A builder of special machines needs a multi-head CNC router for shops that cut display panels and covers from acrylic and PVC sheet. These shops make hundreds of equal parts a day, and one cutter at a time is too slow. They want six equal parts from one program. One operator loads blanks from the front and takes parts off.

Customers change and set worn cutters singly, and often leave some heads out of a job. The machine works one or two shifts in a dusty hall. Its chips must not reach the guides or the operator's lungs. It is built to order, 12 a year, from parts that a general steel and sheet shop can make.

The hall gives three-phase power, compressed air at 5 to 6 bar (G1/2), vacuum from a separate pump (G3/4), and a 200 mm extraction main under a ceiling 2,735 mm high.

| Need | Target or limit |
|---|---|
| Parts in one cycle | six, each up to 500 x 560 mm |
| Sheet, cut right through | 2 to 12 mm |
| Cutters | 6 mm shank, up to 20,000 rpm |
| Side force at each collet | 300 N |
| Rapid travel | 24 m/min level, 15 m/min vertical |
| Blanks and jigs | 100 kg |
| Outline accuracy | ±0.2 mm |
| Loading height | 700 to 900 mm |
| Floor space, doors shut | 5.3 x 2.5 m |
| Mass | 5,000 kg at most |
| Supply | 200 V, 125 A |
| Factory cost | about 120,000 euros |

**Design reasoning**

**What six cutters ask for**

At 300 N each, the cutters push with 1,800 N together. A 6 mm cutter needs 300 N x 3 mm = 0.9 N m. The parts are 500 mm wide, so I set the heads 540 mm apart, and the row of parts is 5 x 540 + 500 = 3,200 mm long. That sets the table at 3,280 mm and most of the machine's length.

**What moves, and what stands still**

The masses here are estimates.

| Question | Chosen | Weighed against it |
|---|---|---|
| Front to rear | table moves: 750 kg loaded, 1.5 kN at 2 m/s² | moving bridge: about 2,070 kg, 4.1 kN, and a screw at each end of a 3.9 m span |
| Along the row | one saddle for six heads, one servo | six carriages: five more drives, though all parts are equal |
| Up and down | six slides, six servos; a head left out of a job stays up, with its station's vacuum valve shut | one common lift: all cutters would need the same length |
| Holding blanks | vacuum | clamps: only 40 mm lies between parts, less two cutter widths |
| Structure | welded plate | iron castings: patterns up to 4.3 m long for 12 machines a year |

The cost aim decides the second and last rows. It also makes X and Y share their motor, bearings, brackets and nut housing.

**A T-shaped bed under a fixed bridge**

A front bed 1,620 mm wide carries the table. A cross base, 4,280 x 510 mm, carries two columns of 300 mm box section with 12 mm walls. Their inner faces stand 3,560 mm apart, so the table frame passes with 140 mm on each side.

The beam is a box 400 mm high and 300 mm deep, with a 20 mm front and 12 mm elsewhere. Taken as simply supported, with all cutter force at mid-span, it bends back by 1,800 x 3,860³ / (48 x 210,000 x 2.9 x 10⁸) = 0.04 mm.

**Strokes from the parts**

- **Y: 700 mm.** The far edge of a 560 mm part needs 688.5 mm, plus 3 mm for the cutter's radius. With the table forward, its rear edge is 63 mm in front of the dust hoods, so blanks go on freely.
- **X: 590 mm.** This is 90 mm more than the part, and 50 mm more than the pitch.
- **Z: 150 mm.** The cutter ends 4 mm under the table's top, enough to part a sheet or skim the table plates.

X and Y have 20 mm of overrun at each end, with a switch and then urethane buffers. Z has 6 mm.

**Thrust needed and thrust given**

| Axis | Needed | Given |
|---|---|---|
| X | 1.8 kN cutting + 920 kg x 2 m/s² = 3.6 kN, before friction and rotor inertia | 0.9 x 2π x 11 N m / 10 mm = 6.2 kN; 15.3 kN peak |
| Y | 1.8 + 1.5 = 3.3 kN, likewise | the same drive |
| Each Z | about 38 kg, 380 N | 2 N m on a 5 mm lead: 2.3 kN |
| Each spindle | 0.9 N m | 1.7 N m |

Level travel at 400 mm/s turns the 10 mm screws at 2,400 rpm. At that speed the 1.8 kW motor still gives 1,800 W / 251 rad/s = 7.2 N m, or 4.0 kN, against the 1.8 kN that speeds up the saddle. Vertical travel at 250 mm/s needs 3,000 rpm. The Z motors have 3 N m brakes, because the slides would sink without power.

The table runs on two size 35 rails with four blocks, the saddle on two size 30 rails with eight. Each head has two size 20 rails and four blocks. A 300 N side force acts 313 mm below the middle of a head's blocks. Over their 160 mm spacing that is about 290 N on each block, plus its share of the direct force and of the twist, as the spindle's axis lies 142 mm in front of the blocks. The life of rails and screws in one or two shifts has still to be worked out from their load ratings.

**A table that may be cut**

The top is two phenolic plates, 22.5 mm thick. A cutter that breaks through marks laminate and stays whole. The screw heads lie 5.4 mm down, 1.4 mm below the cutter's reach.

Each station has five square grooves for a seal cord. The largest ring measures 480 mm, so its cord stays inside a 500 mm part's outline. At 0.4 bar it holds 0.48² x 40,000 = 9.2 kN. The smallest, 96 mm, holds only 0.37 kN and won't resist 300 N sideways, so small parts need lighter cuts. To take the full 300 N they need a jig with low pins in holes made beforehand, to be worked out for each part; a stop at the part's edge would stand in the cutter's path.

**Chips and dust**

A pressure foot with a brushed hood rides round each cutter. Two 25 mm cylinders lift it with 410 N at 5 bar. In work, 49 N of air and 43 N of weight lay it on the sheet. With the cutter at its lowest, a 12 mm sheet takes 56 mm of the foot's 60 mm stroke.

Three hoods and two bleed holes send 3 x 0.07 + 2 x 0.06 = 0.33 m³/s into each 150 mm branch, which makes 19 m/s. Roll-up bands cover the Y rails and screw.

**Pieces, materials and processes**

| Family | Material | Process, and what it asks |
|---|---|---|
| Bed, columns, beam, table frame | S235 | laser-cut plate and sawn stock, welded, stress-relieved; separate seats with 0.5 mm to grind |
| Saddle | S235, 25 mm | laser-cut, seats ground on both sides |
| Covers, cabinet, console, cable duct | DC01, mostly 2 mm | laser and press brake; 7 mm holes for 5 mm screws |
| Head bases, drive brackets, nut housings | cast iron bar | milled |
| Tail supports | C45 | milled |
| Slides, spindle clamps, rod carriers | aluminium 6061-T6 | milled; keeps the lifted mass low |
| Vacuum plates, conduit brackets | phenolic laminate | milled |
| Dust hoods | PA12 | printed; a closed duct shape without tooling |

Stress relief, way grinding and printing are beyond a general steel and sheet shop, and need outside firms.

**Bought parts and supply**

Rails, ground screws, servos, control, cable chains and air gear are bought. So are the spindles: 100 mm motor spindles with ER20 collets, since 20,000 rpm suits a rotor on the shaft better than belts. Their motors take 6 x 14 = 84 A. With 25 A for the servos and 2 A for control, that is 111 A, if the inverters draw no more than they give.

**Cables and hoses**

A chain on the beam feeds a box over the saddle and a long duct, from which two conduits go to each head. A second chain behind the table carries its vacuum hose and leads. The control cabinet stands at the right end and is screwed to the beam, or it could tip.

**Building and servicing it**

1. Level the bed, fit the Y rails and drive, then lower the table and fit its plates and apron.
2. Erect the bridge, square it to Y and dowel it, then fit the X rails and drive.
3. Hang the saddle on its rib. Its 32 M8 x 35 screws need their washers: with them, 8.9 mm of thread enters a 10 mm hole; without them, a screw bottoms.
4. Grind the X nut's shim to suit, then build the heads. In each pair of their dowels, one loose hole is 0.4 mm longer than the other: two round ones would fit more closely than separately drilled holes are sure to match, and a fitter might have to ream some.
5. Fit the cabinet and the overhead ducts, and draw in the cables.

For a cutter change, a lever vents the foot's air. The foot sinks, and the collet nut stands free above it. Hand holes open the duct behind every head.

**Check against the brief**

| Target | Verdict |
|---|---|
| Six parts, 500 x 560 mm | met: strokes 590 x 700 mm |
| 2 to 12 mm sheet | met, with little to spare: the 16 mm flute just covers 12 mm of sheet and 4 mm of break-through, and the foot keeps 4 mm of stroke |
| 6 mm shank, 20,000 rpm | met: 6 mm ER20 collets, 20,000 rpm spindles |
| 300 N at each collet | met by the drives' thrust and the spindles' torque; the side load that the spindle bearings bear at full speed has to be got from their maker; missed by the smallest vacuum ring; grip of the larger rings to be tested |
| 24 and 15 m/min | met by the drives' rating; braking distance to be tested |
| 100 kg | met in the Y drive's sum; the table's sag with the load at one end is to be tested |
| ±0.2 mm | to be tested |
| Chips off the guides, dust out of the air | missed on the X and Z guides, which must get closed covers before release, without loss of stroke; these have to be worked out, as a Z block stops 0.5 mm short of its rail's end and leaves folded bellows no room; the rest to be tested |
| Loading height | met: 800 mm |
| Floor space | missed until the fence is worked out; without it about 4.80 x 2.26 m, with breaker handle, table chain and overhead duct; the light barrier's distance follows from the stopping time, still to be measured, and may take the depth past 2.5 m |
| 5,000 kg | 4,500 kg estimated; to be weighed |
| 200 V, 125 A | not shown: the 111 A holds the spindle motors' current, and the inverters' supply current has to be worked out; if the total passes 125 A, they must get line reactors |
| Air, vacuum, extraction, ceiling | connections met: G1/2, G3/4, 200 mm, hangers to 2,735 mm; the buyer must be asked whether the main draws 2 x 0.33 = 0.66 m³/s |
| 120,000 euros | not costed; one saddle, shared drives and welded plate serve it |

Weak spots remain. Guarding is missed: the table has no guard. Before release the machine must get its own fence, with a light barrier in front that stops all drives; the fence's gates and the barrier's distance have to be worked out. The model still lacks the fence and light barrier, the closed covers for the X and Z guides, and the jigs for small parts. With head and foot fully up, a dust hose may touch the beam's lower edge; its slack and the hood's outlet must be reworked until it clears. The X screw has no cover of its own and relies on the saddle's shelter; the X guides' closed covers must take it in. Each door's check cord goes taut just before the hinge stop. The nut arm's two dowels have round loose holes, which fit more closely than separately drilled holes are sure to match, so a fitter may have to ream one; one hole must be lengthened like those of the heads.

design.py (build123d, millimetres) builds the pieces and their assembly, and ends with product, the parts list, where each made piece names the folder of its shop programs. Its other words: bodies: what moves as one, the first standing still; joins: how the copies of a body hold; joints: a tree, each at 0 in the pose drawn; stops: copies that meet at the end of a range; couples: gears, screws, belts and cables; cables: drawn only; order: each copy with the way it comes from, and how far; show: about six seconds of the product at work; stands: false if it is held, hung or bolted down; mounted: what a wall, door or bench holds; slings: cloth or cord fast to two bodies; carries: the load of its use; yearly: how many are made in a year; spec: the ratings, loads, sizes and flows of such a product; drives: what moves each axis; tools: tool points with their payload. Part 1 of 6:

FILE: design.py
"""Six-head fixed-bridge CNC router for plastic sheet: a moving table (Y), one saddle (X) and six spindle slides (Z)."""
import math
from collections import defaultdict
from contextlib import contextmanager
from types import SimpleNamespace as Sizes

from build123d import *


RIGHT, LEFT, REAR, FRONT, UP, DOWN = (1, 0, 0), (-1, 0, 0), (0, 1, 0), (0, -1, 0), (0, 0, 1), (0, 0, -1)
SIDES = (-1, 1)
ON = (Align.CENTER, Align.CENTER, Align.MIN)


def grid(xs, ys):
    return [(x, y) for x in xs for y in ys]


def pair(half, middle=0):
    return (middle - half, middle + half)


def row(count, pitch, middle=0):
    return [middle + (k - (count - 1) / 2) * pitch for k in range(count)]


def circle(d, angles=(45, 135, 225, 315)):
    return [(d / 2 * math.cos(math.radians(a)), d / 2 * math.sin(math.radians(a))) for a in angles]


# Threads: ISO coarse; M12 x 1 for proximity switches, M22 x 1.5 for ISO 6432 cylinders, G1/2, G3/4 and G1 to ISO 228
G_HALF, G_THREE_QUARTER, G_ONE = 20.955, 26.441, 33.249
PITCH = {3: 0.5, 4: 0.7, 5: 0.8, 6: 1, 8: 1.25, 10: 1.5, 12: 1, 20: 2.5, G_HALF: 1.814, 22: 1.5, 24: 3, G_THREE_QUARTER: 1.814, G_ONE: 2.309}
CLEARANCE = {3: 3.4, 4: 4.5, 5: 5.5, 6: 6.6, 8: 9, 10: 11, 20: 23}
COUNTERBORE = {5: 9.5, 6: 11, 8: 14, 10: 18}
COVER_HOLE = 7  # for M5 and ST4.8 screws through bent covers
PILOT, SMALL_PILOT, CLINCH, GROMMET = 3.8, 3.3, 6.4, 25  # holes for ST4.8 and ST4.2 screws, M5 clinch nuts and grommets
ENTRY = (130, 70, 20)  # cable windows
LEAD_IN, SEAM = 0.5, 0.5
PRESS, SLIP = {8: 7.97, 10: 9.97, 16: 15.97}, {8: 8.02, 10: 10.02, 16: 16.02}  # reamed holes for m6 dowels
SEAT_DOWEL, DOWEL_ROOM = (8, 20), 13  # pins that locate screw supports and spindle clamps, and their blind holes
PIN_PLAY = 0.4  # extra length of one loose hole in each pair for 8 mm pins, as separately drilled holes may differ in spacing
HAND_HOLE, HAND_COVER, HAND_SCREWS = (180, 130, 15), (220, 170), grid(pair(100), pair(75))
SHEET, PLATE, THICK, FLANGE = 2, 12, 20, 25  # stock thicknesses
GROUND_OFF, SKIM = 0.5, 2.5  # what the way grinder takes off a seat, and the router off the vacuum plates

# Profile rails and square blocks to ISO 12090, sizes 35, 30 and 20
Y_GUIDE = Sizes(size=35, length=1240, w=34, h=29, pitch=80, screw=8, sunk=12, screw_l=30, block=(112, 70, 55), gap=7.5, holes=(25, 25), thread=8, depth=12)
X_GUIDE = Sizes(size=30, length=3400, w=28, h=26, pitch=80, screw=8, sunk=12, screw_l=25, block=(97, 60, 45), gap=6, holes=(20, 20), thread=8, depth=10)
Z_GUIDE = Sizes(size=20, length=400, w=20, h=17.5, pitch=60, screw=5, sunk=8.5, screw_l=20, block=(77, 44, 30), gap=4.6, holes=(18, 16), thread=5, depth=6)
RAIL_END = 20
PAD_W, PAD_T, FENCE = 45, 16 - GROUND_OFF, (PLATE - GROUND_OFF, THICK)  # a rail's seat, and the bar beside it that is its datum shoulder

# Feed drives, along their screws from the motor bracket's face; X and Y share their pieces
FEED = Sizes(name="Feed", d=40, lead=10, journal=30, end=25, thrust=(62, 30), tail=(25, 52, 15), shoulder=52, locknut=(45, 20, 1.5),
             bracket=(145, 130, 150), window=(84, 45, 130), passage=76, bolt=10, bolts=grid(pair(58), (62, 112)), foot=25, bolt_l=40,
             cap=(96, 12), cap_circle=80, small=8, cap_l=25, nut=(63, 75), nut_flange=(93, 18, 70), nut_circle=78, nut_l=30,
             nut_bolt=8, nut_angles=[*row(4, 30), *row(4, 30, 180)],  # DIN 69051-5, hole pattern 2
             dowels=grid(pair(58), (87,)), support_dowels=pair(24),
             housing=(150, 38, 50, 80), carry=10, carries=grid(pair(55), pair(25)), support=(38, 38, 30), support_x=42, support_l=40,
             gap=51, buffer=(30, 50), buffers=grid(pair(60), (23,)), coupling=(68, 64), coupling_z=96, circlip=(23.9, 30, 1.2),
             motor=(130, 12, 190, 35), pilot=110, motor_circle=145, motor_bolt=8, motor_l=25, shaft=(24, 50))
LIFT = Sizes(name="Z", d=20, lead=5, journal=15, end=12, thrust=(35, 22), tail=(15, 35, 11), shoulder=29, locknut=(25, 12, 1),
             bracket=(100, 90, 110), window=(48, 33, 95), passage=44, bolt=8, bolts=grid(pair(37), (42, 80)), foot=20, bolt_l=35,
             cap=(60, 8), cap_circle=48, small=5, cap_l=16, nut=(36, 40), nut_flange=(58, 10, 44), nut_circle=47, nut_l=20,
             nut_bolt=6, nut_angles=[*row(3, 45), *row(3, 45, 180)],  # DIN 69051-5, hole pattern 1
             dowels=grid(pair(37), (61,)), support_dowels=pair(12),
             housing=(88, 26, 30, 45), carry=6, carries=grid(pair(33), pair(12)), support=(45, 26, 20), support_x=26, support_l=35,
             gap=26, buffer=(15, 25), buffers=grid(pair(37), (12,)), coupling=(39, 36), coupling_z=76, circlip=(14.3, 18.7, 1),
             motor=(90, 10, 138, 29), pilot=80, motor_circle=100, motor_bolt=6, motor_l=20, shaft=(14, 30))
SPIGOT, PILOT_DEPTH, TAIL_RECESS = 3, 5, 4
NUT_SHIM = 3  # ground to suit, so that the X or Y nut runs in line with its screw
TAIL_FLOAT = 0.5  # room behind a tail bearing, as its screw grows 0.2 when warm
Y_STROKE, X_STROKE, Z_UP, Z_DOWN, FOOT_STROKE = 700, 590, 40, 110, 60
OVERRUN = 20  # past each end of the X and Y strokes: a switch trips, and the drive brakes in 14 mm
Z_OVERRUN = 6  # likewise on Z, which brakes in 4 mm
Y_TRAVEL, X_TRAVEL, Z_TRAVEL = Y_STROKE + 2 * OVERRUN, X_STROKE + 2 * OVERRUN, Z_UP + Z_DOWN + 2 * Z_OVERRUN
# Overtravel switches look at the nut housing's side: length, distance from the screw, and from the nut at the stroke's end
SWITCH_L, SWITCH_OUT, SWITCH_PAST = 40, FEED.housing[0] / 2 + 1.5, FEED.housing[3] / 2 + 6
SWITCH_POST, SWITCH_POST_AT, SWITCH_NUT = (50, 60, 8), 15, (12, 18, 6)

# Bed: a front bed for the table and a cross base for the columns
DECK_Z, BED_Z = 400, 45
WALL_H = DECK_Z - THICK - BED_Z
WALL_Z = BED_Z + WALL_H / 2
BED_W, BED_Y = 1620, 2
BASE_L, BASE_Y, BASE_W = 4280, 780, 510
BED_L, BASE_MID, BASE_REAR = BASE_Y - BED_Y, BASE_Y + BASE_W / 2, BASE_Y + BASE_W
BED_MID = BED_Y + BED_L / 2
Y_RAIL_X, Y_RAIL_MID, Y_BLOCKS, Y_SCREW_Z = 700, 650, (120, 490), 453 - GROUND_OFF
Y_BRACKET = BASE_REAR + 5
FOOT_BAR, FOOT_BOLT, FOOT_X, MID_FOOT_X = (430, 90), 185, 1925, 715
CORNER_BOLT = (762, 90)
LEVEL_PAD, PAD_DIMPLE = (120, 150), 5
BED_COVER_W, BED_COVER_H = 542, 350
BED_COVER_X = (BED_W - BED_COVER_W) / 2
BED_COVER_SCREWS = [*grid((366, 733), (208, 242)), (780, 342)]
HATCH, HATCH_AT, HATCH_SCREWS, BED_SCREWS = (200, 185), (150, 143), grid(pair(87), (0,)), grid((24, 258), (262,))
GUTTER, GUTTER_LIP, GUTTER_Y, GUTTER_Z, GUTTER_SCREWS = (550, 70, 60), 22, 495, 165, pair(230)
OIL_POT = (90, 60, 30)
TRAY, TRAY_AT, TRAY_SCREWS = (560, 520), (1420, 1042), grid(pair(255), (-235, 210))
TRAY_TONGUE, TRAY_BEARER = 210, (440, 120)  # carry the chain's lower run as the table goes in
GUSSET, COLUMN_GUSSET = (70, 105), (135, 90)

# Columns and beam
COLUMN_X, COLUMN, COLUMN_WALL = 1930, 300, 12
BEAM_L, BEAM_Y, BEAM_Z, BEAM_H, BEAM_D = 4270, 980, 985, 400, 300
BEAM_TOP, BEAM_MID, COLUMN_Y = BEAM_Z + BEAM_H, BEAM_Z + BEAM_H / 2, BEAM_Y + BEAM_D / 2
BEAM_INSIDE = BEAM_D - THICK - PLATE
BEAM_INSIDE_Y = BEAM_Y + THICK + BEAM_INSIDE / 2
SOLE_Z, SOLE_T = DECK_Z - GROUND_OFF, FLANGE - GROUND_OFF
COLUMN_L = BEAM_Z - SOLE_Z - 3 * SOLE_T
COLUMN_PLATE, COLUMN_TOE = (410, 320), 335
CAP_BOLTS, SOLE_BOLTS = grid(pair(175), pair(120)), grid(pair(175), (-305, -90, 125))
COLUMN_DOWEL, COLUMN_DOWELS = (16, 40), grid(pair(175), (0,))  # reamed once the beam is square to Y
BEAM_RIBS = row(7, 705)
X_RAILS, X_BLOCKS = pair(165, BEAM_MID), (-1170, -450, 450, 1170)
X_SCREW_Y, X_SCREW_Z = 1100, 1470 - GROUND_OFF
X_BRACKET = X_TRAVEL / 2 + FEED.housing[3] / 2 + FEED.gap
GUARD_L, GUARD_H, GUARD_FOOT, GUARD_SCREW_Y = 1715, 165, 38, 29
GUARD_X, GUARD_SCREWS = (BEAM_L - GUARD_L) / 2, row(4, 540)
TERMINAL_BOX, TERMINAL_BOX_AT = (335, 200, 327), (1752, 1165)
INLET_LUG, VACUUM_INLET, AIR_INLET = (60, 65, 35), (1075, BASE_REAR - 20), (1330, 1080)  # width, height, height of the port

# Table and apron
TABLE_L, TABLE_Y, TABLE_D, TABLE_Z, TABLE_TOP = 3280, 10, 570, 650, 800
TOP_T, TABLE_DECK_T = FLANGE - SKIM, 18 - GROUND_OFF
BREAK_THROUGH = 4  # the cutter reaches so far under the table's top, to part a sheet or skim the plates; screw heads and apron lie lower
TABLE_MID, TABLE_REAR, TABLE_UNDER = TABLE_Y + TABLE_D / 2, TABLE_Y + TABLE_D, TABLE_TOP - TOP_T - TABLE_DECK_T
RIB_L, RIB_H = TABLE_D - 2 * PLATE, TABLE_UNDER - TABLE_Z
SHOE, SHOE_Z = (90, 490, FLANGE - GROUND_OFF), DECK_Z + PAD_T + Y_GUIDE.block[2]
SHOE_Y, NUT_SHOE_Z = sum(Y_BLOCKS) / 2, Y_SCREW_Z + FEED.housing[2] + NUT_SHIM
Y_NUT = Y_BRACKET - FEED.gap - Y_STROKE - OVERRUN - FEED.housing[3] / 2
WEB_Y, WEB_H, OUTER_RIB_X = 200, 240, 1120
TABLE_END_SCREWS = [(87, 715), *grid((127,), pair(10, 715))]
HEAD_PITCH = 540
STATIONS = row(6, HEAD_PITCH)
GROOVE, GROOVE_DEPTH, GROOVE_PITCH, GROOVE_RINGS, PORT = 6, 4.3, 48, 5, 14  # a blank squeezes the 6 mm seal cord by 28%
SEAM_ROOM, STRAINER_L = 8, 10  # a rebate over the vacuum pipe's weld, and the strainer in each port
PORT_RING, RING_GROOVE = (30, 3), (4, 2.3)  # an O-ring under each port, squeezed by 23%
TOP_SCREWS, TOP_HOLE = grid(pair(120), pair(264)), (10.5, 19, 11 + BREAK_THROUGH)  # wide holes, so that the laminate can grow on the steel
WASHER = (8.4, 16, 1.6)
VACUUM_PIPE, VACUUM_Z, NIPPLE_Z, FEED_NIPPLE_X, VACUUM_SWITCH_X = (2960, 150, 75, 4), 714, 741, 1150, 1250
STATION_HOSE, FEED_HOSE, NIPPLE_L, AIR_TUBE, VACUUM_SWITCH_L = 19, 25, 35, 10, 55  # the hoses' bores, the tube's outside
APRON_Y, APRON_Z, APRON_TOP, APRON_BACK = -190, 495, 720, 48
STEP_Y, STEP_TOP, STEP_BEVEL, HINGE_Z = -127, TABLE_TOP - BREAK_THROUGH - 1, (30, 13), 759  # feet and cutters pass over the lid
LID_L, LID_XS = TABLE_L / 2 - SEAM, pair(TABLE_L / 4)  # in two lengths, for the press brake
APRON_JOINT, APRON_SCREWS, APRON_SPARE, LID_RIB = 843, (612, 705), (1149, 670), 410
KNUCKLES, KNUCKLE = row(41, 40), (6, 39)
APRONS = {"Left apron": (-TABLE_L / 2, -APRON_JOINT), "Middle apron": pair(APRON_JOINT), "Right apron": (APRON_JOINT, TABLE_L / 2)}
APRON_RIBS = sorted([0, *(s * x for s in SIDES for x in (*pair(PLATE, APRON_JOINT), *pair(LID_RIB, LID_XS[1]), (TABLE_L - PLATE) / 2))])
BUTTON_Y, STOP_BUTTON_X, END_SWITCH = -160, 1540, (-157, 663)
DISTRIBUTOR, DISTRIBUTOR_X = (150, 60, 30), 1300
# Roll-up covers over the Y rails and screw, before and behind the table; the front one lies level with its roller, so that the apron shears nothing
ROLLER, ROLLER_FOOT, ROLLER_FEET, ROLLER_H, ROLLER_POST_D = (60, 1580), (40, 6), grid(pair(500), (62,)), 63, 40
BAND, PULL_BAR, PULL_SCREWS, PULL_Z = (1560, 1), (6, 26), row(3, LID_RIB), {"Front": 508, "Rear": 680}
FRONT_ROLLER, REAR_ROLLER, ROLLER_CORE = (-32, DECK_Z + ROLLER_H), (1332, 555), 48

# Cable chains: width, link height, the runs from the moving and the fixed end to the bend
Y_CHAIN, Y_CHAIN_X = Sizes(w=200, h=46, radius=120, upper=760, lower=100), 1415
X_CHAIN_X, X_CHAIN_Y, CHAIN_LEDGE = -150, 1245, (560, 30, PLATE)
CHAIN_LINK, CHAIN_CHEEK, CHAIN_BAR, CHAIN_END = 60, 8, 5, 40

# Saddle, cable duct and valve box
SADDLE_X, SADDLE_L, SADDLE_Z, SADDLE_TOP = -X_STROKE / 2, 3000, 975, 1450
SADDLE_BACK = BEAM_Y - PAD_T - X_GUIDE.block[2] + GROUND_OFF
SADDLE_FRONT = SADDLE_BACK - FLANGE
SADDLE_RIB, SADDLE_RIB_Z = 40, X_RAILS[1] + X_GUIDE.block[1] / 2
NUT_ARM, NUT_ARM_ROOT, NUT_ARM_Z = (130, 665, FLANGE - GROUND_OFF), (310, 105), X_SCREW_Z + FEED.housing[2] + NUT_SHIM
NUT_ARM_BOLTS, NUT_ARM_DOWELS = grid(row(4, 70), (FLANGE / 2,)), grid(pair(138), (FLANGE / 2,))
X_NUT_BOLTS = [(z, X_SCREW_Y + x - SADDLE_FRONT) for x, z in FEED.carries]
HOSE_NOTCH = (100, 1048)  # width and top: the dust hose of a lifted foot passes here
DUCT_L, DUCT_D, DUCT_Z, DUCT_H = 2970, 130, 1571, 250
DUCT_TOP, DUCT_TAB, DUCT_BOLTS = DUCT_Z + DUCT_H, (80, 1680), grid((0,), (1595, 1660))
DUCT_WALLS, DUCT_SCREWS, DUCT_LIP = (645, 1110, 1472), (1590, 1725), 13
BRACKET, BRACKET_Z, BRACKET_SCREWS, GLANDS = (220, 52, 12), 1793, pair(98), (-62, 66)
BOX_W, BOX_Y, BOX_D, BOX_H, BOX_BEVEL = 580, 985, 725, 310, 30
BOX_MID, BOX_SCREWS, BOX_SCREW_Z = BOX_Y + BOX_D / 2, pair(230), 18
POST_XS, POST_YS, POST_D, BOX_BAR, BOX_HOLD = pair(52), (1145, 1530), 25, (560, 40, 20), grid(pair(230), (1020,))
POSTS, BOX_HAND_HOLES = grid(POST_XS, POST_YS), grid(pair(135), (150,))
X_CHAIN = Sizes(w=120, h=46, radius=(DUCT_TOP - BEAM_TOP - 46) / 2, upper=180, lower=480)
# Air fittings on the valve box: side, y, z, width, height, depth
AIR_UNITS = {"Air regulator": (1, 1310, 2060, 55, 50, 55), "Solenoid valve bank": (1, 1290, 1900, 170, 70, 60),
             "Foot regulator": (1, 1512, 1983, 50, 110, 50), "Air valve block": (1, 1620, 1900, 130, 70, 110),
             "Pressure switch": (-1, 1520, 1985, 45, 90, 45), "Lubricator": (-1, 1080, 1920, 110, 110, 120)}
DUMP_VALVE, DUMP_AT = (60, 97, 60), (-140, 2071)  # inside the box's front

# Heads
HEAD_BASE, HEAD_BASE_Z, RAIL_SHOULDER, BLOCK_SHOULDER = (220, 550, 20), 1275, 3.5, 4
HEAD_BOLTS, HEAD_DOWELS = [*grid(pair(72), (1500,)), *grid(pair(32), (1072,))], [(0, 1110), (72, 1460)]
Z_SEAT = SADDLE_FRONT + GROUND_OFF - HEAD_BASE[2]
Z_RAIL_X, Z_RAIL_MID, Z_BLOCKS, Z_BRACKET = 75, 1210, (1165, 1325), 1440
Z_SCREW_Y, Z_NUT = Z_SEAT - LIFT.bracket[1] / 2, Z_BRACKET - LIFT.gap - Z_UP - Z_OVERRUN - LIFT.housing[3] / 2
SLIDE, SLIDE_Z, CHANNEL = (207, 330, 70), 1220, (96, 45)
SLIDE_BACK = Z_SEAT - Z_GUIDE.block[2]
# A Z switch sees the steel strip on its slide through the stroke, and loses it 1 mm past either end
LIMIT_STRIP, LIMIT_SCREWS = (38, Z_UP + Z_DOWN + 2, 3), grid((-12,), pair(68))
Z_SWITCH = (SLIDE[0] / 2 + LIMIT_STRIP[2] + 1.5, SADDLE_FRONT - SWITCH_POST[1], 1270)
LIMIT_AT = (SLIDE_BACK - LIMIT_STRIP[0] / 2, Z_SWITCH[2] + (Z_DOWN - Z_UP) / 2)
CLAMP, CLAMP_Z, CLAMP_EAR, CLAMP_SLIT = (124, 72, 80), 1064, (192, 20), 3  # width, reach from the axis, height
CLAMP_BOLTS, PINCH_BOLTS, PINCH_SEAT = grid(pair(83), (15, 65)), grid((-61,), (20, 60)), 22
CLAMP_DOWELS = grid(pair(83), (CLAMP[2] / 2,))
SPINDLE_Y = SLIDE_BACK - SLIDE[2] - CLAMP[1]
SPINDLE_D, NOSE_Z, SPINDLE_L, COLLET_Z = 100, 975, 330, 932
CUTTER_L = 60
CUTTER_Z = TABLE_TOP + Z_DOWN - BREAK_THROUGH
COLLET, SPINDLE_PLUG = [(7.5, 0), (10.5, 5), (10, 7), (6.6, 31.5)], (-20, 30)  # the collet's cones, ER20 to DIN 6499
CARRIER_Z, CARRIER_Y, CARRIER_BOLTS = CLAMP_Z + CLAMP[2], (-55, 70), grid(pair(48), (54,))
GUIDE_RODS, RAMS, ROD_D, ROD_L, BUSH_D = grid(pair(130), (-22,)), grid(pair(130), (24,)), 20, 290, 24
RAM_PORTS, ROD_COLLAR = (12, FOOT_STROKE + 55), (36, 10)
FOOT_Z, FOOT_T, FOOT_ARM, FOOT_Y = 904, 10, (40, 152), (-50, 28, 76)
FOOT_NOTCH, HOOD_SPIGOT = (60, 76), 20  # the hood's outlet rises through the notch, so that its hose has room to bend under the X rail
HOOD, HOOD_WALL, HOOD_SCREWS, HOOD_OUTLET, HOOD_EYE = (114, 120, 28), 3, grid(pair(50), (-38, 12)), (110, 2), 54
BRUSH, BRUSH_LEAD, BRUSH_ANGLE = (12, 10), (3, 2), 30  # width and height; the heights of its lead-ins, outside and inside
DUST_HOSE, HOSE_WALL, HOSE_BOW = 63, 3, 68  # the bow is the slack for a lifted foot
COVER, COVER_BEVEL, COVER_Y, COVER_Z, COVER_T = (330, 280, 500), (75, 70), 570, 1300, 1.5
COVER_SCREWS, VALVE_SCREWS, LEVER_Z, LEVER_SLOT = [(795, 1212), (SPINDLE_Y - 44, CARRIER_Z + PLATE / 2)], grid(pair(20), (1069, 1170)), 1210, (27, 58)
SPACER_L = (COVER[0] - SLIDE[0]) / 2 - COVER_T

# Dust manifolds, one for three heads, and the overhead ducts
MANIFOLD, MANIFOLD_Y, MANIFOLD_XS = (101.6, 1300), 1380, pair(1.5 * HEAD_PITCH)
HANGER, HANGER_XS, HANGER_BOLTS = (50, 520, 40), pair(410), pair(13)
MANIFOLD_Z = SADDLE_Z - HANGER[2] - MANIFOLD[0] / 2
# Three hoods (0.07 m3/s each) and two bleed holes (0.06 each) give 19 m/s in a branch, and the bleed air sweeps the manifold's ends
STUB_L, STUB_IN, OUTLET, OUTLET_X, OUTLET_IN, OUTLET_L = 70, 38, (200, 80), 100, 26, 190
BLEED_D, BLEED_XS, CAP_GRIP = 50, pair(590), 20
BRANCH_D, MAIN_D, AIR_Z, AIR_Y, DROPS = 150, 200, 2512, 1420, (-690, 850)
ELBOW_R, ELBOW_RUN, ELBOW_DROP, CROSS_L, KNEE_RUN = 150, 190, 250, 640, 110
WYE_L, WYE_AT, WYE_LEG, DAMPER_L, MAIN_L, CEILING = 560, 410, 430, 184, 900, 2735
DUCT_FLANGE, DUCT_ANGLES = (60, 32, 6), range(30, 360, 60)  # flange and bolt circle over the duct's diameter, thickness
DUCT_BAND, CUFF, DAMPER_AT = (30, 2), (5, ELBOW_DROP - ELBOW_R), 65

# Cabinet
CAB_X, CAB_Y, CAB_Z, CAB_W, CAB_D, CAB_H = 2155, 170, 50, 403, 1384, 1875
CAB_MID, CAB_MID_Z, CAB_FACE, CAB_TOP, CAB_LIP = CAB_Y + CAB_D / 2, CAB_Z + CAB_H / 2, CAB_X + CAB_W, CAB_Z + CAB_H, 30
CAB_MID_X = CAB_X + CAB_W / 2
DOOR, DOOR_Z, DOOR_Y = (685, 1666, 28), 1088, 344.5
SEAL_FREE, SEAL_T = 10, 7.4  # the shut door squeezes its foam seal by a good quarter
HINGE_IN, HINGE_H, HINGE_PIN, HINGE_SCREWS, DOOR_SWING = 6.5, 60, (5, 20), grid((43,), pair(20)), 94  # the pins stand inside the door's corner
HINGE_OUT = SEAL_T + DOOR[2] - HINGE_IN
DOOR_HINGES, DOOR_LOCKS = grid((HINGE_IN - DOOR[0] / 2,), pair(600)), grid((270,), pair(500))
DOOR_OPENING, DOOR_LUG, DOOR_LUG_X = (DOOR[0] - 115, DOOR[1] - 90), (40, 45, 6), 200
ROOF_T, DOUBLER, MULLION, FILTER_Z = 3, (380, 160, 6), (40, 20), 350
TIES, TIE_D, TIE_L = grid((1050, 1220), (1075,)), 40, CAB_X - BEAM_RIBS[-1] - PLATE / 2  # the cabinet is screwed to the beam's end, or it could tip
FAN, FAN_AT, HANDLE_AT = (330, 200, 14), (610, 1742), (530, 860)
CAB_SCREW = (2458, 896)
CAB_FOOT, CAB_FEET, LUGS, SUPPLY_AT = (90, 60), grid(pair(150), pair(655)), grid(pair(150), pair(640)), (2386, 600)
PANEL, PANEL_Z, PANEL_BOLTS, PANEL_BAR = (1240, 1440, 4), 1090, grid(pair(560), row(3, 680)), (30, 20)
PANEL_X, PANEL_WINDOW, LOW_WINDOW = CAB_X + SHEET + PANEL_BAR[1], (TERMINAL_BOX_AT[1], 1480), (1470, 200)
# Control gear on the mounting plate: width, height, depth and places (y, z)
GEAR = {"Spindle inverter": (140, 150, 160, grid((330, 485, 720, 990, 1145, 1300), (1680,))), "Servo power supply": (90, 360, 270, [(360, 1290)]),
        "XY servo amplifier": (90, 360, 270, [(470, 1290)]), "Z servo amplifier": (60, 360, 170, [(680, 1290), (760, 1290)]),
        "Main breaker": (105, 165, 90, [HANDLE_AT]), "Main contactor": (90, 125, 130, grid((380, 720), (860,))), "Safety relay": (90, 100, 115, [(975, 860)]),
        "Control power supply": (65, 125, 125, [(1060, 860)]), "IO unit": (180, 130, 100, [(1080, 1200)]),
        "Terminal strip": (400, 50, 45, [(1150, 560)]), "Branch breakers": (430, 90, 75, [(570, 560)]), "Braking resistors": (140, 260, 100, [(1340, 1300)]),
        "Line reactor": (95, 155, 135, [(1395, 860)])}
BOARD, BOARD_AT, BOARD_HOLES, STANDOFF_D, STANDOFF_L = (130, 90, 1.6), (1260, 860), grid(row(3, 59), pair(39)), 4.2, 12
BOARD_SUPPLY, BOARD_CONTROL, BOARD_BRAKES = (-42, -36), (25, -37), grid(row(6, 18), (29,))  # its sockets

# Console; places on its face are from its middle
CONSOLE, CONSOLE_X, CONSOLE_Y, CONSOLE_Z = (600, 550, 140), 2260, -40, 1327
CONSOLE_BOTTOM, CONSOLE_TOP = pair(CONSOLE[1] / 2, CONSOLE_Z)
PIVOT, SWING = (2092, 50), 45
ARM, ARM_WALL, ARM_Z, ARM_X, ARM_HOLE = 100, 4, 935, (2020, 2242), 36
SOCKET_D, SOCKET_BORE, SOCKET_L, SOCKET_DEPTH, TRUNNION_L, CABLE_BORE, STOP_R, KNOB_Z = 100, 60, 53, 47, 45, 40, 40, 28
PIVOT_BUSH = (10, 16, 15)
UPPER_ARM, UPPER_ARM_Z, UPPER_BOLTS = (190, 50), CONSOLE_TOP + PIVOT_BUSH[2] + 0.3, pair(13, 165)
DISPLAY, DISPLAY_AT, KEYPAD, KEYPAD_AT = (286, 218), (-108, 98), (228, 218), (150, 98)
OPERATOR, OPERATOR_AT = (515, 208), (6.5, -116)
OPERATOR_SCREWS = grid(row(4, (OPERATOR[0] - 12) / 3), pair(OPERATOR[1] / 2 - 6))
BACK_SCREWS, BACK_CLIP, CLIP_SCREW = pair(200), (26, 16, 32), 15
GRIP_AT, GRIP_L, GRIP_OUT, GRIP_D, GRIP_BEND = (60, 1318), 200, 42, 10, 20
TOWER_AT, TOWER_D, TOWER = (2472, 45), 56, {"Lamp tower base": 54, "Green lamp": 38, "Amber lamp": 38, "Red lamp": 48}
HOOK_AT, PLUG_AT, ARCH_START, ARCH_END = (2420, 40), (2350, 40), (2095, 1500), (2395, 1500)
PANEL_IO, PANEL_IO_AT = (400, 80, 20), (2260, 1215)
KEY_PITCH, KEY_ROW = 23.4, -41
KEYS = {"Green key": [(-218, KEY_ROW), (-146, KEY_ROW), *grid(row(3, KEY_PITCH, 88), (KEY_ROW,)), (10, -100), (-157, -190)],
        "Red key": [(-218, -100), (45, -100), (-106, -190)], "Blue key": [(-122.6, KEY_ROW)], "Black key": [(-170, KEY_ROW), (41.2, KEY_ROW)],
        "White key": [*grid(row(6, KEY_PITCH, -40.7), (KEY_ROW,)), *grid(row(6, 19, 126), (-101,)), *grid((9, 45, 142, 239), (-161, -190))]}
DIALS, STOP_AT, KEY_SWITCH_AT, RESET_AT = [*grid(row(3, 63, -100), (-117,)), (-37, -188)], (-214, -178), (-201, 245), (-139, 242)
KEY_HOLE, BUTTON_HOLE = 14.2, 22.3  # 22.3 to IEC 60947-5-1


# ---- Features that many pieces share

def seat(x, y, z, way=UP, across=None):
    """A place whose z points that way; on an upright face its y points up."""
    return Plane((x, y, z), across or (RIGHT if way[2] else Vector(UP).cross(Vector(way))), way).location


def block(xs, ys, zs, mode=Mode.ADD):
    with Locations((min(xs), min(ys), min(zs))):
        Box(*(abs(b - a) for a, b in (xs, ys, zs)), align=Align.MIN, mode=mode)


def rod(d, z0, z1, spots=((0, 0),), mode=Mode.ADD):
    with Locations(*[(x, y, min(z0, z1)) for x, y in spots]):
        Cylinder(d / 2, abs(z1 - z0), align=ON, mode=mode)


def bore(d, z0, z1, spots=((0, 0),)):
    rod(d, z0, z1, spots, Mode.SUBTRACT)


def holes(d, spots=((0, 0),)):
    with Locations(*spots):
        Hole(d / 2)


def boss(d, length, points, way):
    with Locations(*[seat(*p, way) for p in points]):
        Cylinder(d / 2, length, align=ON)


def drill(d, depth, points, way):
    """Holes into the face that looks that way."""
    with Locations(*[seat(*p, way) * Pos(0, 0, -depth) for p in points]):
        Cylinder(d / 2, depth, align=ON, mode=Mode.SUBTRACT)


def pin_holes(depth, points, way, across=None):
    """The loose holes for a pair of 8 mm pins: one round, and one that is longer across."""
    drill(SLIP[8], depth, points[:1], way)
    with BuildSketch(Plane(seat(*points[1], way, across))) as slot:
        SlotOverall(SLIP[8] + PIN_PLAY, SLIP[8])
    extrude(slot.sketch, depth, both=True, mode=Mode.SUBTRACT)


def tap(d, depth, points, way):
    """Blind threads, drilled three pitches deeper."""
    drill(d, depth, points, way)
    drill(round(d - PITCH[d], 1), depth + 3 * PITCH[d], points, way)


def level(spots, z):
    return [(x, y, z) for x, y in spots]


def shifted(spots, dx, dy):
    return [(x + dx, y + dy) for x, y in spots]


def window(w, h, r, spots, depth=FLANGE, plane=Plane.XY):
    with BuildSketch(plane) as cut:
        with Locations(*spots):
            RectangleRounded(w, h, r)
    extrude(cut.sketch, depth, both=True, mode=Mode.SUBTRACT)


def outline(points, t, r=0):
    """A plate with these corners, rounded by r."""
    with BuildSketch() as shape:
        Polygon(*points, align=None)
        if r:
            fillet(shape.vertices(), r)
    extrude(shape.sketch, t, dir=UP)


def lead_in(part, d, z, size=LEAD_IN):
    """Chamfers the round edges of that diameter at that height."""
    chamfer([e for e in part.edges().filter_by(GeomType.CIRCLE) if abs(2 * e.radius - d) < 0.01 and abs(e.arc_center.Z - z) < 0.01], size)


def folded(points, t, length, plane=Plane.YZ):
    """Bent sheet, centred on the plane: one face follows the points, the metal lies to their left, and the inside radius is t."""
    face = [Vector(p) for p in points]
    ways = [(b - a).normalized() for a, b in zip(face, face[1:])]
    lefts = [Vector(-w.Y, w.X) for w in (ways[0], *ways, ways[-1])]
    back = [p + (m + n) * t / (1 + m.dot(n)) for p, m, n in zip(face, lefts, lefts[1:])]
    with BuildSketch(plane) as section:
        Polygon(*face, *back[::-1], align=None)
        for p, q, a, b in zip(face[1:], back[1:], ways, ways[1:]):
            for corner, r in zip((p, q) if a.cross(b).Z > 0 else (q, p), (2 * t, t)):
                fillet(section.vertices().sort_by_distance(corner)[0], r)
    extrude(section.sketch, length / 2, both=True)


def pan(w, h, depth, t=SHEET):
    """A sheet with four sides bent up, relieved at the corners."""
    for across, along, plane in ((w, h, Plane.XZ), (h, w, Plane.YZ)):
        folded([(-across / 2, depth), (-across / 2, 0), (across / 2, 0), (across / 2, depth)], t, along - 6 * t, plane)
    for s in SIDES:
        block((s * w / 2, s * (w / 2 - t)), pair(h / 2 - t - 0.3), (3 * t, depth))
        block(pair(w / 2 - t - 0.3), (s * h / 2, s * (h / 2 - t)), (3 * t, depth))


def box_tube(w, h, wall, length, plane=Plane.XY):
    with BuildSketch(plane) as section:
        RectangleRounded(w, h, 2 * wall)
        RectangleRounded(w - 2 * wall, h - 2 * wall, wall, mode=Mode.SUBTRACT)
    extrude(section.sketch, length)


def turned(points, mode=Mode.ADD):
    """A round body from its half section (radius, z)."""
    with BuildSketch(Plane.XZ) as half:
        Polygon(*points, align=None)
    revolve(half.sketch, Axis.Z, mode=mode)


def rail_holes(guide):
    return grid(row(round((guide.length - 2 * RAIL_END) / guide.pitch) + 1, guide.pitch), (0,))


def block_holes(guide):
    return grid(pair(guide.holes[0]), pair(guide.holes[1]))


def ears(h):
    """The two fixing holes of a bought unit that is h high."""
    return grid((0,), pair(h / 2 + 8))


def corners(size):
    """The four fixing holes of a panel."""
    return grid(pair(size[0] / 2 - 6), pair(size[1] / 2 - 6))


def hand_holes(spots, y):
    """Openings, with their covers' screw holes, in a sheet that looks to the rear; the spots are x and z."""
    window(*HAND_HOLE, spots, SHEET, Plane.XZ.offset(-y))
    drill(PILOT, SHEET, [(x, y, z) for spot in spots for x, z in shifted(HAND_SCREWS, *spot)], REAR)


def chain_feet(chain):
    """The screws of a chain's fixed end, from its bend."""
    return grid(pair(9, chain.lower - CHAIN_END / 2), (0,))


# ---- Bed, columns and beam, welded from plate
# Each weldment goes to a heat treater, who stress-relieves it at 600 C and straightens it to 0.3 mm; the routes have no step for this
# Pads and shoes are then set to a straightedge and stitch-welded on, and all seats are ground in line and drilled, as listed with the single
# pieces after welding. The weldments are too large to be milled first, so their seats have grinding stock only

Y_CHAIN_AT = seat(Y_CHAIN_X, TABLE_REAR + Y_CHAIN.upper, DECK_Z + SHEET, UP, FRONT)
X_CHAIN_AT = seat(SADDLE_X + X_CHAIN_X - X_CHAIN.upper, X_CHAIN_Y, BEAM_TOP)
Y_CHAIN_FEET = [tuple((Y_CHAIN_AT * Pos(p)).position)[:2] for p in chain_feet(Y_CHAIN)]
X_CHAIN_FEET = [tuple((X_CHAIN_AT * Pos(p)).position)[:2] for p in chain_feet(X_CHAIN)]
Y_CHAIN_Z = DECK_Z + SHEET + Y_CHAIN.h / 2 + 2 * Y_CHAIN.radius
Y_CHAIN_EARS, X_CHAIN_EARS = pair(Y_CHAIN.w / 2 + 12), pair(X_CHAIN.w / 2 + 12)
SOLE_SEATS = [pair(COLUMN_PLATE[0] / 2 + 10, x) for x in pair(COLUMN_X)]


def make_base_deck(is_ground=True):
    with BuildPart() as deck:
        Box(BASE_L, BASE_W, THICK, align=ON)
        for x, span in zip(pair(COLUMN_X), SOLE_SEATS):
            if is_ground:
                block(span, pair(BASE_W / 2), (THICK - GROUND_OFF, THICK), Mode.SUBTRACT)
            holes(20, shifted(SOLE_BOLTS, x, COLUMN_Y - BASE_MID))
            holes(PRESS[16], shifted(COLUMN_DOWELS, x, COLUMN_Y - BASE_MID))
        holes(6, shifted([*shifted(TRAY_SCREWS, *TRAY_AT), *Y_CHAIN_FEET], 0, -BASE_MID))
    return deck.part


def make_base_wall():
    with BuildPart() as wall:
        Box(BASE_L, WALL_H, PLATE, align=ON)
        holes(18, grid(pair(1880), (111 - WALL_Z, 279 - WALL_Z)))  # for the transport brackets
    return wall.part


def bed_rib(length):
    """A rib with a hole for the welder's torch"""
    with BuildPart() as rib:
        Box(length, WALL_H, PLATE, align=ON)
        holes(140)
    return rib.part


def make_base_rib():
    return bed_rib(BASE_W - 2 * PLATE)


def make_bed_girder():
    return bed_rib(BED_L - PLATE)


def make_bed_side():
    with BuildPart() as side:
        Box(BED_L, WALL_H, PLATE, align=ON)
        window(92, 80, 6, [(CORNER_BOLT[1] - BED_MID, 110 - WALL_Z)])  # for the levelling nut's spanner
        holes(5, grid([GUTTER_Y + y - BED_MID for y in GUTTER_SCREWS], (GUTTER_Z + GUTTER[2] - 12 - WALL_Z,)))
    return side.part


def make_bed_front():
    with BuildPart() as front:
        Box(BED_W - 2 * PLATE, WALL_H, PLATE, align=ON)
        window(260, 220, 30, grid(pair(BED_COVER_X), (0,)))  # hand holes
        window(HATCH[0] - 60, HATCH[1] - 60, 20, shifted([HATCH_AT], 0, -WALL_Z))
        holes(5, [(s * x, z - WALL_Z) for s in SIDES for x, z in BED_COVER_SCREWS])
        holes(5, shifted([*shifted(HATCH_SCREWS, *HATCH_AT), *BED_SCREWS], 0, -WALL_Z))
    return front.part


def make_bed_deck():
    with BuildPart() as deck:
        Box(BED_W, BED_L, THICK, align=ON)
        holes(56, grid(pair(CORNER_BOLT[0]), (CORNER_BOLT[1] - BED_MID,)))  # over the levelling bolts
        holes(8, shifted(ROLLER_FEET, 0, FRONT_ROLLER[0] - BED_MID))
    return deck.part


def make_bed_cover():
    with BuildPart() as cover:
        Box(BED_COVER_W, BED_COVER_H, SHEET, align=ON)
        fillet(cover.edges().filter_by(Axis.Z), 2)
        holes(COVER_HOLE, shifted(BED_COVER_SCREWS, -BED_COVER_X, BED_COVER_H / 2 - DECK_Z))
    return cover.part


def make_bed_hatch():
    with BuildPart() as hatch:
        Box(*HATCH, SHEET, align=ON)
        fillet(hatch.edges().filter_by(Axis.Z), 2)
        holes(COVER_HOLE, HATCH_SCREWS)
    return hatch.part


def make_foot_bar():
    with BuildPart() as foot:
        Box(*FOOT_BAR, FLANGE, align=ON)
        holes(24, [(-FOOT_BOLT, 0)])
    return foot.part


def make_corner_foot():
    with BuildPart() as foot:
        block((Y_RAIL_X + PLATE / 2 - CORNER_BOLT[0], BED_W / 2 - PLATE - CORNER_BOLT[0]), pair(CORNER_BOLT[1] - BED_Y - PLATE), (0, FLANGE))
        holes(24)
    return foot.part


def make_levelling_pad():
    with BuildPart() as pad:
        Box(*LEVEL_PAD, THICK, align=ON)
        fillet(pad.edges().filter_by(Axis.Z), 8)
        bore(25, THICK - PAD_DIMPLE, THICK)
    return pad.part


def gusset(length, height):
    with BuildPart() as plate:
        outline([(10, 0), (length, 0), (length, 12), (12, height), (0, height), (0, 10)], PLATE)
    return plate.part


def make_foot_gusset():
    return gusset(*GUSSET)


def make_column_gusset():
    return gusset(*COLUMN_GUSSET)


def make_tray_bearer():
    return gusset(*TRAY_BEARER)


def rail_pad(guide):
    with BuildPart() as pad:
        block(pair((guide.length + RAIL_END) / 2), (-guide.w / 2, PAD_W - guide.w / 2), (0, PAD_T))
        holes(guide.screw, rail_holes(guide))
    return pad.part


def rail_fence(guide):
    """The rail is pushed against its ground side as it is screwed down."""
    with BuildPart() as fence:
        block(pair((guide.length + RAIL_END) / 2), (-guide.w / 2 - FENCE[0], -guide.w / 2), (0, FENCE[1]))
    return fence.part


def make_y_rail_pad():
    return rail_pad(Y_GUIDE)


def make_x_rail_pad():
    return rail_pad(X_GUIDE)


def make_y_rail_fence():
    return rail_fence(Y_GUIDE)


def make_x_rail_fence():
    return rail_fence(X_GUIDE)


def make_motor_pad():
    """The seat of a feed motor bracket; its top is z = 0, and y runs along the screw"""
    with BuildPart() as pad:
        block(pair(FEED.housing[0] / 2), (BASE_REAR - Y_BRACKET, FEED.bracket[2] - 5), (BEAM_TOP + FEED.bracket[1] / 2 - X_SCREW_Z, 0))
        holes(FEED.bolt, FEED.bolts)
        holes(PRESS[8], FEED.dowels)
    return pad.part


def support_pad(height):
    """The seat of a screw's tail support"""
    with BuildPart() as pad:
        Box(FEED.housing[0], 40, height, align=ON)
        holes(FEED.carry, grid(pair(FEED.support_x), (0,)))
        holes(PRESS[8], grid(FEED.support_dowels, (0,)))
    return pad.part


def make_y_support_pad():
    return support_pad(Y_SCREW_Z - FEED.support[0] - DECK_Z)


def make_x_support_pad():
    return support_pad(X_SCREW_Z - FEED.support[0] - BEAM_TOP)


def make_switch_post():
    """The switch's two nuts set its gap, and the wide hole its place"""
    w, h, t = SWITCH_POST
    with BuildPart() as post:
        block(pair(w / 2), (-h, 18), (0, t))
        fillet(post.edges().filter_by(Axis.Z).group_by(Axis.Y)[-1], 6)
        holes(14)
    return post.part


def make_cabinet_tie():
    with BuildPart() as tie:
        rod(TIE_D, 0, TIE_L)
        tap(8, 17, [(0, 0, TIE_L)], UP)
    return tie.part


def inlet_lug(thread):
    """The shop's vacuum or air hose screws into its back"""
    w, h, port = INLET_LUG
    with BuildPart() as lug:
        block(pair(w / 2), (-port, h - port), (0, THICK))
        fillet(lug.edges().filter_by(Axis.Z).group_by(Axis.Y)[-1], 12)
        holes(thread)
    return lug.part


def make_inlet_lug():
    return inlet_lug(G_HALF)


def make_vacuum_lug():
    return inlet_lug(G_THREE_QUARTER)


def make_oil_gutter():
    length, width, height = GUTTER
    with BuildPart() as gutter:
        folded([(-width, GUTTER_LIP), (-width, 0), (0, 0), (0, height)], SHEET, length)
        drill(COVER_HOLE, SHEET, [(x, 0, height - 12) for x in GUTTER_SCREWS], REAR)
        holes(14, [(60 - length / 2, -width / 2)])
    return gutter.part


def make_gutter_end():
    with BuildPart() as end:
        block((-GUTTER[1], 0), (0, GUTTER_LIP), (0, SHEET))
    return end.part


def make_oil_pot():
    """Its corner reliefs are welded shut with it, and drawn open"""
    with BuildPart() as pot:
        pan(*OIL_POT)
        holes(GROMMET)
    return pot.part


def make_chain_tray():
    (left, right), (front, rear) = pair(TRAY[0] / 2), pair(TRAY[1] / 2)
    (near, far), end = pair(TRAY_TONGUE / 2, Y_CHAIN_X - TRAY_AT[0]), BASE_REAR + TRAY_BEARER[0] - TRAY_AT[1]
    with BuildPart() as tray:
        outline([(left, front), (right, front), (right, rear), (far, rear), (far, end), (near, end), (near, rear), (left, rear)], SHEET, 5)
        holes(COVER_HOLE, [*TRAY_SCREWS, *shifted(Y_CHAIN_FEET, -TRAY_AT[0], -TRAY_AT[1])])
    return tray.part


def make_chain_ledge():
    """Widens the beam's top under the X chain"""
    with BuildPart() as ledge:
        Box(*CHAIN_LEDGE, align=ON)
    return ledge.part


def make_column():
    with BuildPart() as column:
        box_tube(COLUMN, COLUMN, COLUMN_WALL, COLUMN_L)
    return column.part


def column_plate(front, d, bolts, dowel, spare):
    with BuildPart() as plate:
        block(pair(COLUMN_PLATE[0] / 2), (-front, COLUMN_PLATE[1] / 2), (0, SOLE_T + spare))
        fillet(plate.edges().filter_by(Axis.Z), 5)
        holes(d, bolts)
        holes(dowel, COLUMN_DOWELS)
        holes(100)  # vents the column
    return plate.part


def make_column_sole(spare=0):
    return column_plate(COLUMN_TOE, CLEARANCE[20], SOLE_BOLTS, SLIP[16], spare)


def make_column_cap(spare=0):
    return column_plate(COLUMN_PLATE[1] / 2, CLEARANCE[20], CAP_BOLTS, SLIP[16], spare)


def make_beam_seat(spare=0):
    return column_plate(COLUMN_PLATE[1] / 2, 20, CAP_BOLTS, PRESS[16], spare)


def make_beam_front():
    with BuildPart() as plate:
        Box(BEAM_L, BEAM_H, THICK, align=ON)
        holes(16.5, grid(pair(1500), (-52,)))  # vents
    return plate.part


def make_beam_back():
    with BuildPart() as plate:
        Box(BEAM_L, BEAM_H, PLATE, align=ON)
    return plate.part


def make_beam_bottom():
    with BuildPart() as plate:
        Box(BEAM_L, BEAM_INSIDE, PLATE, align=ON)
    return plate.part


def make_beam_top():
    guards = grid([x + s * GUARD_X for s in SIDES for x in GUARD_SCREWS], (BEAM_Y + GUARD_SCREW_Y,))
    box = grid(pair(TERMINAL_BOX[0] / 2 + 8, TERMINAL_BOX_AT[0]), (TERMINAL_BOX_AT[1] - 70,))
    with BuildPart() as plate:
        Box(BEAM_L, BEAM_INSIDE, PLATE, align=ON)
        holes(5, shifted(guards + box, 0, -BEAM_INSIDE_Y))
        holes(6, shifted(X_CHAIN_FEET, 0, -BEAM_INSIDE_Y))
    return plate.part


def make_beam_rib():
    """A diaphragm inside the beam"""
    with BuildPart() as rib:
        Box(BEAM_INSIDE, BEAM_H - 2 * PLATE, PLATE, align=ON)
        holes(100)
    return rib.part


def make_screw_guard():
    with BuildPart() as guard:
        folded([(0, GUARD_FOOT), (0, 0), (GUARD_H, 0), (GUARD_H, 16)], SHEET, GUARD_L)
        drill(COVER_HOLE, SHEET, [(x, 0, GUARD_SCREW_Y) for x in GUARD_SCREWS], FRONT)
    return guard.part


# ---- Feed drives: z runs along the screw toward the motor, y away from the seat

def motor_bracket(k):
    """Carries the thrust bearings at one end and the servo's pilot at the other, with a window to the coupling."""
    w, h, length = k.bracket
    with BuildPart() as bracket:
        Box(w, h, length, align=ON)
        window(k.window[0], k.window[2] - k.window[1], 12, [(0, (k.window[1] + k.window[2]) / 2)], h, Plane.XZ)
        bore(k.thrust[0], 0, SPIGOT + k.thrust[1])
        bore(k.shoulder, 0, k.coupling_z)
        bore(k.passage, k.coupling_z, length)
        bore(k.pilot, length - PILOT_DEPTH, length)
        lead_in(bracket, k.thrust[0], 0)
        lead_in(bracket, k.pilot, length)
        tap(k.small, 2 * k.small, level([*circle(k.cap_circle), *k.buffers], 0), DOWN)
        tap(k.motor_bolt, 2 * k.motor_bolt, level(circle(k.motor_circle), length), UP)
        tops = [(x, h / 2, z) for x, z in k.bolts]
        drill(CLEARANCE[k.bolt], h, tops, REAR)
        drill(COUNTERBORE[k.bolt], h - k.foot, tops, REAR)
        pin_holes(DOWEL_ROOM, [(x, -h / 2, z) for x, z in k.dowels], FRONT)
    return bracket.part


def bearing_cap(k):
    """Its spigot preloads the outer rings; the flange stays 0.2 clear of the bracket."""
    with BuildPart() as cap:
        rod(k.cap[0], -k.cap[1], -0.2)
        rod(k.thrust[0] - 0.1, -0.2, SPIGOT)
        holes(k.shoulder)
        lead_in(cap, k.thrust[0] - 0.1, SPIGOT)
        holes(CLEARANCE[k.small], circle(k.cap_circle))
    return cap.part


def nut_housing(k):
    w, under, over, length = k.housing
    with BuildPart() as housing:
        block(pair(w / 2), (-under, over), (0, length))
        holes(k.nut[0])
        lead_in(housing, k.nut[0], 0)
        tap(k.nut_bolt, 2 * k.nut_bolt + 2, level(circle(k.nut_circle, k.nut_angles), 0), DOWN)
        tap(k.carry, 2 * k.carry, [(x, over, length / 2 + z) for x, z in k.carries], REAR)
    return housing.part


def support_grip(k):
    return k.support_l - 12


def tail_support(k):
    under, over, t = k.support
    with BuildPart() as support:
        block(pair(k.housing[0] / 2), (-under, over), (-t, 0))
        bore(k.tail[1], -TAIL_RECESS - k.tail[2] - TAIL_FLOAT, 0)
        holes(k.tail[1] - 5)
        lead_in(support, k.tail[1], 0)
        holes(k.small, k.buffers)
        tops = [(x, over, -t / 2) for x in pair(k.support_x)]
        drill(CLEARANCE[k.carry], under + over, tops, REAR)
        drill(COUNTERBORE[k.carry], under + over - support_grip(k), tops, REAR)
        pin_holes(DOWEL_ROOM, [(x, -under, -t / 2) for x in k.support_dowels], FRONT)
    return support.part


def make_feed_motor_bracket():
    return motor_bracket(FEED)


def make_z_motor_bracket():
    return motor_bracket(LIFT)


def make_feed_bearing_cap():
    return bearing_cap(FEED)


def make_z_bearing_cap():
    return bearing_cap(LIFT)


def make_feed_nut_housing():
    return nut_housing(FEED)


def make_z_nut_housing():
    return nut_housing(LIFT)


def make_nut_shim(spare=0):
    with BuildPart() as shim:
        Box(FEED.housing[0], FEED.housing[3], NUT_SHIM + spare, align=ON)
        holes(CLEARANCE[FEED.carry] + 1, FEED.carries)
    return shim.part


def make_feed_tail_support():
    return tail_support(FEED)


def make_z_tail_support():
    return tail_support(LIFT)

# ---- Table

SHOE_BOLTS = [(x, y + along - SHOE_Y) for along in Y_BLOCKS for x, y in block_holes(Y_GUIDE)]
TOP_STATIONS = [x - TABLE_L / 4 for x in STATIONS[3:]]


def make_table_deck(spare=0):
    with BuildPart() as deck:
        Box(TABLE_L, TABLE_D, TABLE_DECK_T + spare, align=ON)
        holes(G_HALF, grid(STATIONS, (0,)))
        holes(8, [p for x in STATIONS for p in shifted(TOP_SCREWS, x, 0)])
        for x in pair(Y_RAIL_X):  # a driver reaches the block and nut screws through these
            holes(26, shifted(SHOE_BOLTS, x, SHOE_Y - TABLE_MID))
        holes(26, shifted(FEED.carries, 0, Y_NUT - TABLE_MID))
    return deck.part


def make_table_front():
    with BuildPart() as wall:
        Box(TABLE_L, RIB_H, PLATE, align=ON)
        holes(30, [(Y_CHAIN_X, 0)])  # for the apron's leads
        holes(5, shifted(ears(DISTRIBUTOR[1]), DISTRIBUTOR_X, 0))
    return wall.part


def make_table_back():
    middle = TABLE_Z + RIB_H / 2
    with BuildPart() as wall:
        Box(TABLE_L, RIB_H, PLATE, align=ON)
        holes(G_HALF, grid([*STATIONS, VACUUM_SWITCH_X], (NIPPLE_Z - middle,)))
        holes(G_THREE_QUARTER, [(FEED_NIPPLE_X, NIPPLE_Z - middle)])
        holes(5, grid(PULL_SCREWS, (PULL_Z["Rear"] - middle,)))
        holes(6, [(Y_CHAIN_X + x, Y_CHAIN_Z - middle) for x in Y_CHAIN_EARS])
        window(170, 70, 10, [(Y_CHAIN_X, -RIB_H / 2)])
    return wall.part


def make_table_rib():
    with BuildPart() as rib:
        Box(RIB_L, RIB_H, PLATE, align=ON)
        holes(5, shifted(TABLE_END_SCREWS, -TABLE_MID, -TABLE_Z - RIB_H / 2))  # for a jig's end stop
    return rib.part


def table_leg(y0, y1, z):
    """A rib that runs on down to a shoe; its origin is under the deck's middle"""
    front, rear = pair(RIB_L / 2, TABLE_MID)
    edge = [(front, TABLE_UNDER), (front, TABLE_Z), (APRON_BACK + 12, TABLE_Z), (y0, z), (y1, z), (rear, TABLE_Z), (rear, TABLE_UNDER)]
    with BuildPart() as leg:
        outline(shifted(edge, -TABLE_MID, -TABLE_UNDER), PLATE)
        holes(50, [(0, -130)])
    return leg.part


def make_table_leg():
    return table_leg(*pair(SHOE[1] / 2 - 12, SHOE_Y), SHOE_Z + SHOE[2])


def make_table_keel():
    return table_leg(*pair(FEED.housing[3] / 2, Y_NUT), NUT_SHOE_Z + SHOE[2])


def make_table_web():
    with BuildPart() as web:
        Box(Y_RAIL_X - PLATE, WEB_H, PLATE, align=ON)
        holes(110, grid(pair(170), (0,)))
    return web.part


def make_table_shoe():
    with BuildPart() as shoe:
        Box(*SHOE, align=ON)
        holes(CLEARANCE[Y_GUIDE.thread], SHOE_BOLTS)
    return shoe.part


def make_nut_shoe():
    with BuildPart() as shoe:
        Box(FEED.housing[0], FEED.housing[3], SHOE[2], align=ON)
        holes(CLEARANCE[FEED.carry], FEED.carries)
    return shoe.part


def make_vacuum_plate():
    """Three stations of square grooves, joined by a cross to the port; the seal cord is moved to the ring that suits the blank."""
    span = 2 * GROOVE_RINGS * GROOVE_PITCH
    with BuildPart() as plate:
        Box(TABLE_L / 2, TABLE_D, TOP_T, align=ON)
        for y in pair(TABLE_D / 2):
            block(pair(TABLE_L / 4), pair(SEAM_ROOM, y), (0, SEAM_ROOM), Mode.SUBTRACT)
        with BuildSketch(Plane.XY.offset(TOP_T)):
            with Locations(*grid(TOP_STATIONS, (0,))):
                for side in range(span, 0, -2 * GROOVE_PITCH):
                    RectangleRounded(side + GROOVE, side + GROOVE, GROOVE / 2)
                    Rectangle(side - GROOVE, side - GROOVE, mode=Mode.SUBTRACT)
                Rectangle(span, GROOVE)
                Rectangle(GROOVE, span)
        extrude(amount=-GROOVE_DEPTH, mode=Mode.SUBTRACT)
        with BuildSketch():
            with Locations(*grid(TOP_STATIONS, (0,))):
                Circle(PORT_RING[0] / 2 + RING_GROOVE[0])
                Circle(PORT_RING[0] / 2, mode=Mode.SUBTRACT)
        extrude(amount=RING_GROOVE[1], mode=Mode.SUBTRACT)
        holes(PORT, grid(TOP_STATIONS, (0,)))
        with Locations(*[p for x in TOP_STATIONS for p in level(shifted(TOP_SCREWS, x, 0), TOP_T)]):
            CounterBoreHole(TOP_HOLE[0] / 2, TOP_HOLE[1] / 2, TOP_HOLE[2])
    return plate.part


def make_vacuum_pipe():
    length, w, h, wall = VACUUM_PIPE
    with BuildPart() as pipe:
        box_tube(w, h, wall, length, Plane.YZ.offset(-length / 2))
        for d, xs in ((16, (*STATIONS, VACUUM_SWITCH_X)), (22, (FEED_NIPPLE_X,))):
            drill(d, wall, [(x, -w / 2, NIPPLE_Z - VACUUM_Z - h / 2) for x in xs], FRONT)
    return pipe.part


def tube_cap(w, h, wall):
    with BuildPart() as cap:
        Box(w, h, 3, align=ON)
        fillet(cap.edges().filter_by(Axis.Z), 2 * wall)
    return cap.part


def make_vacuum_pipe_cap():
    return tube_cap(*VACUUM_PIPE[1:])
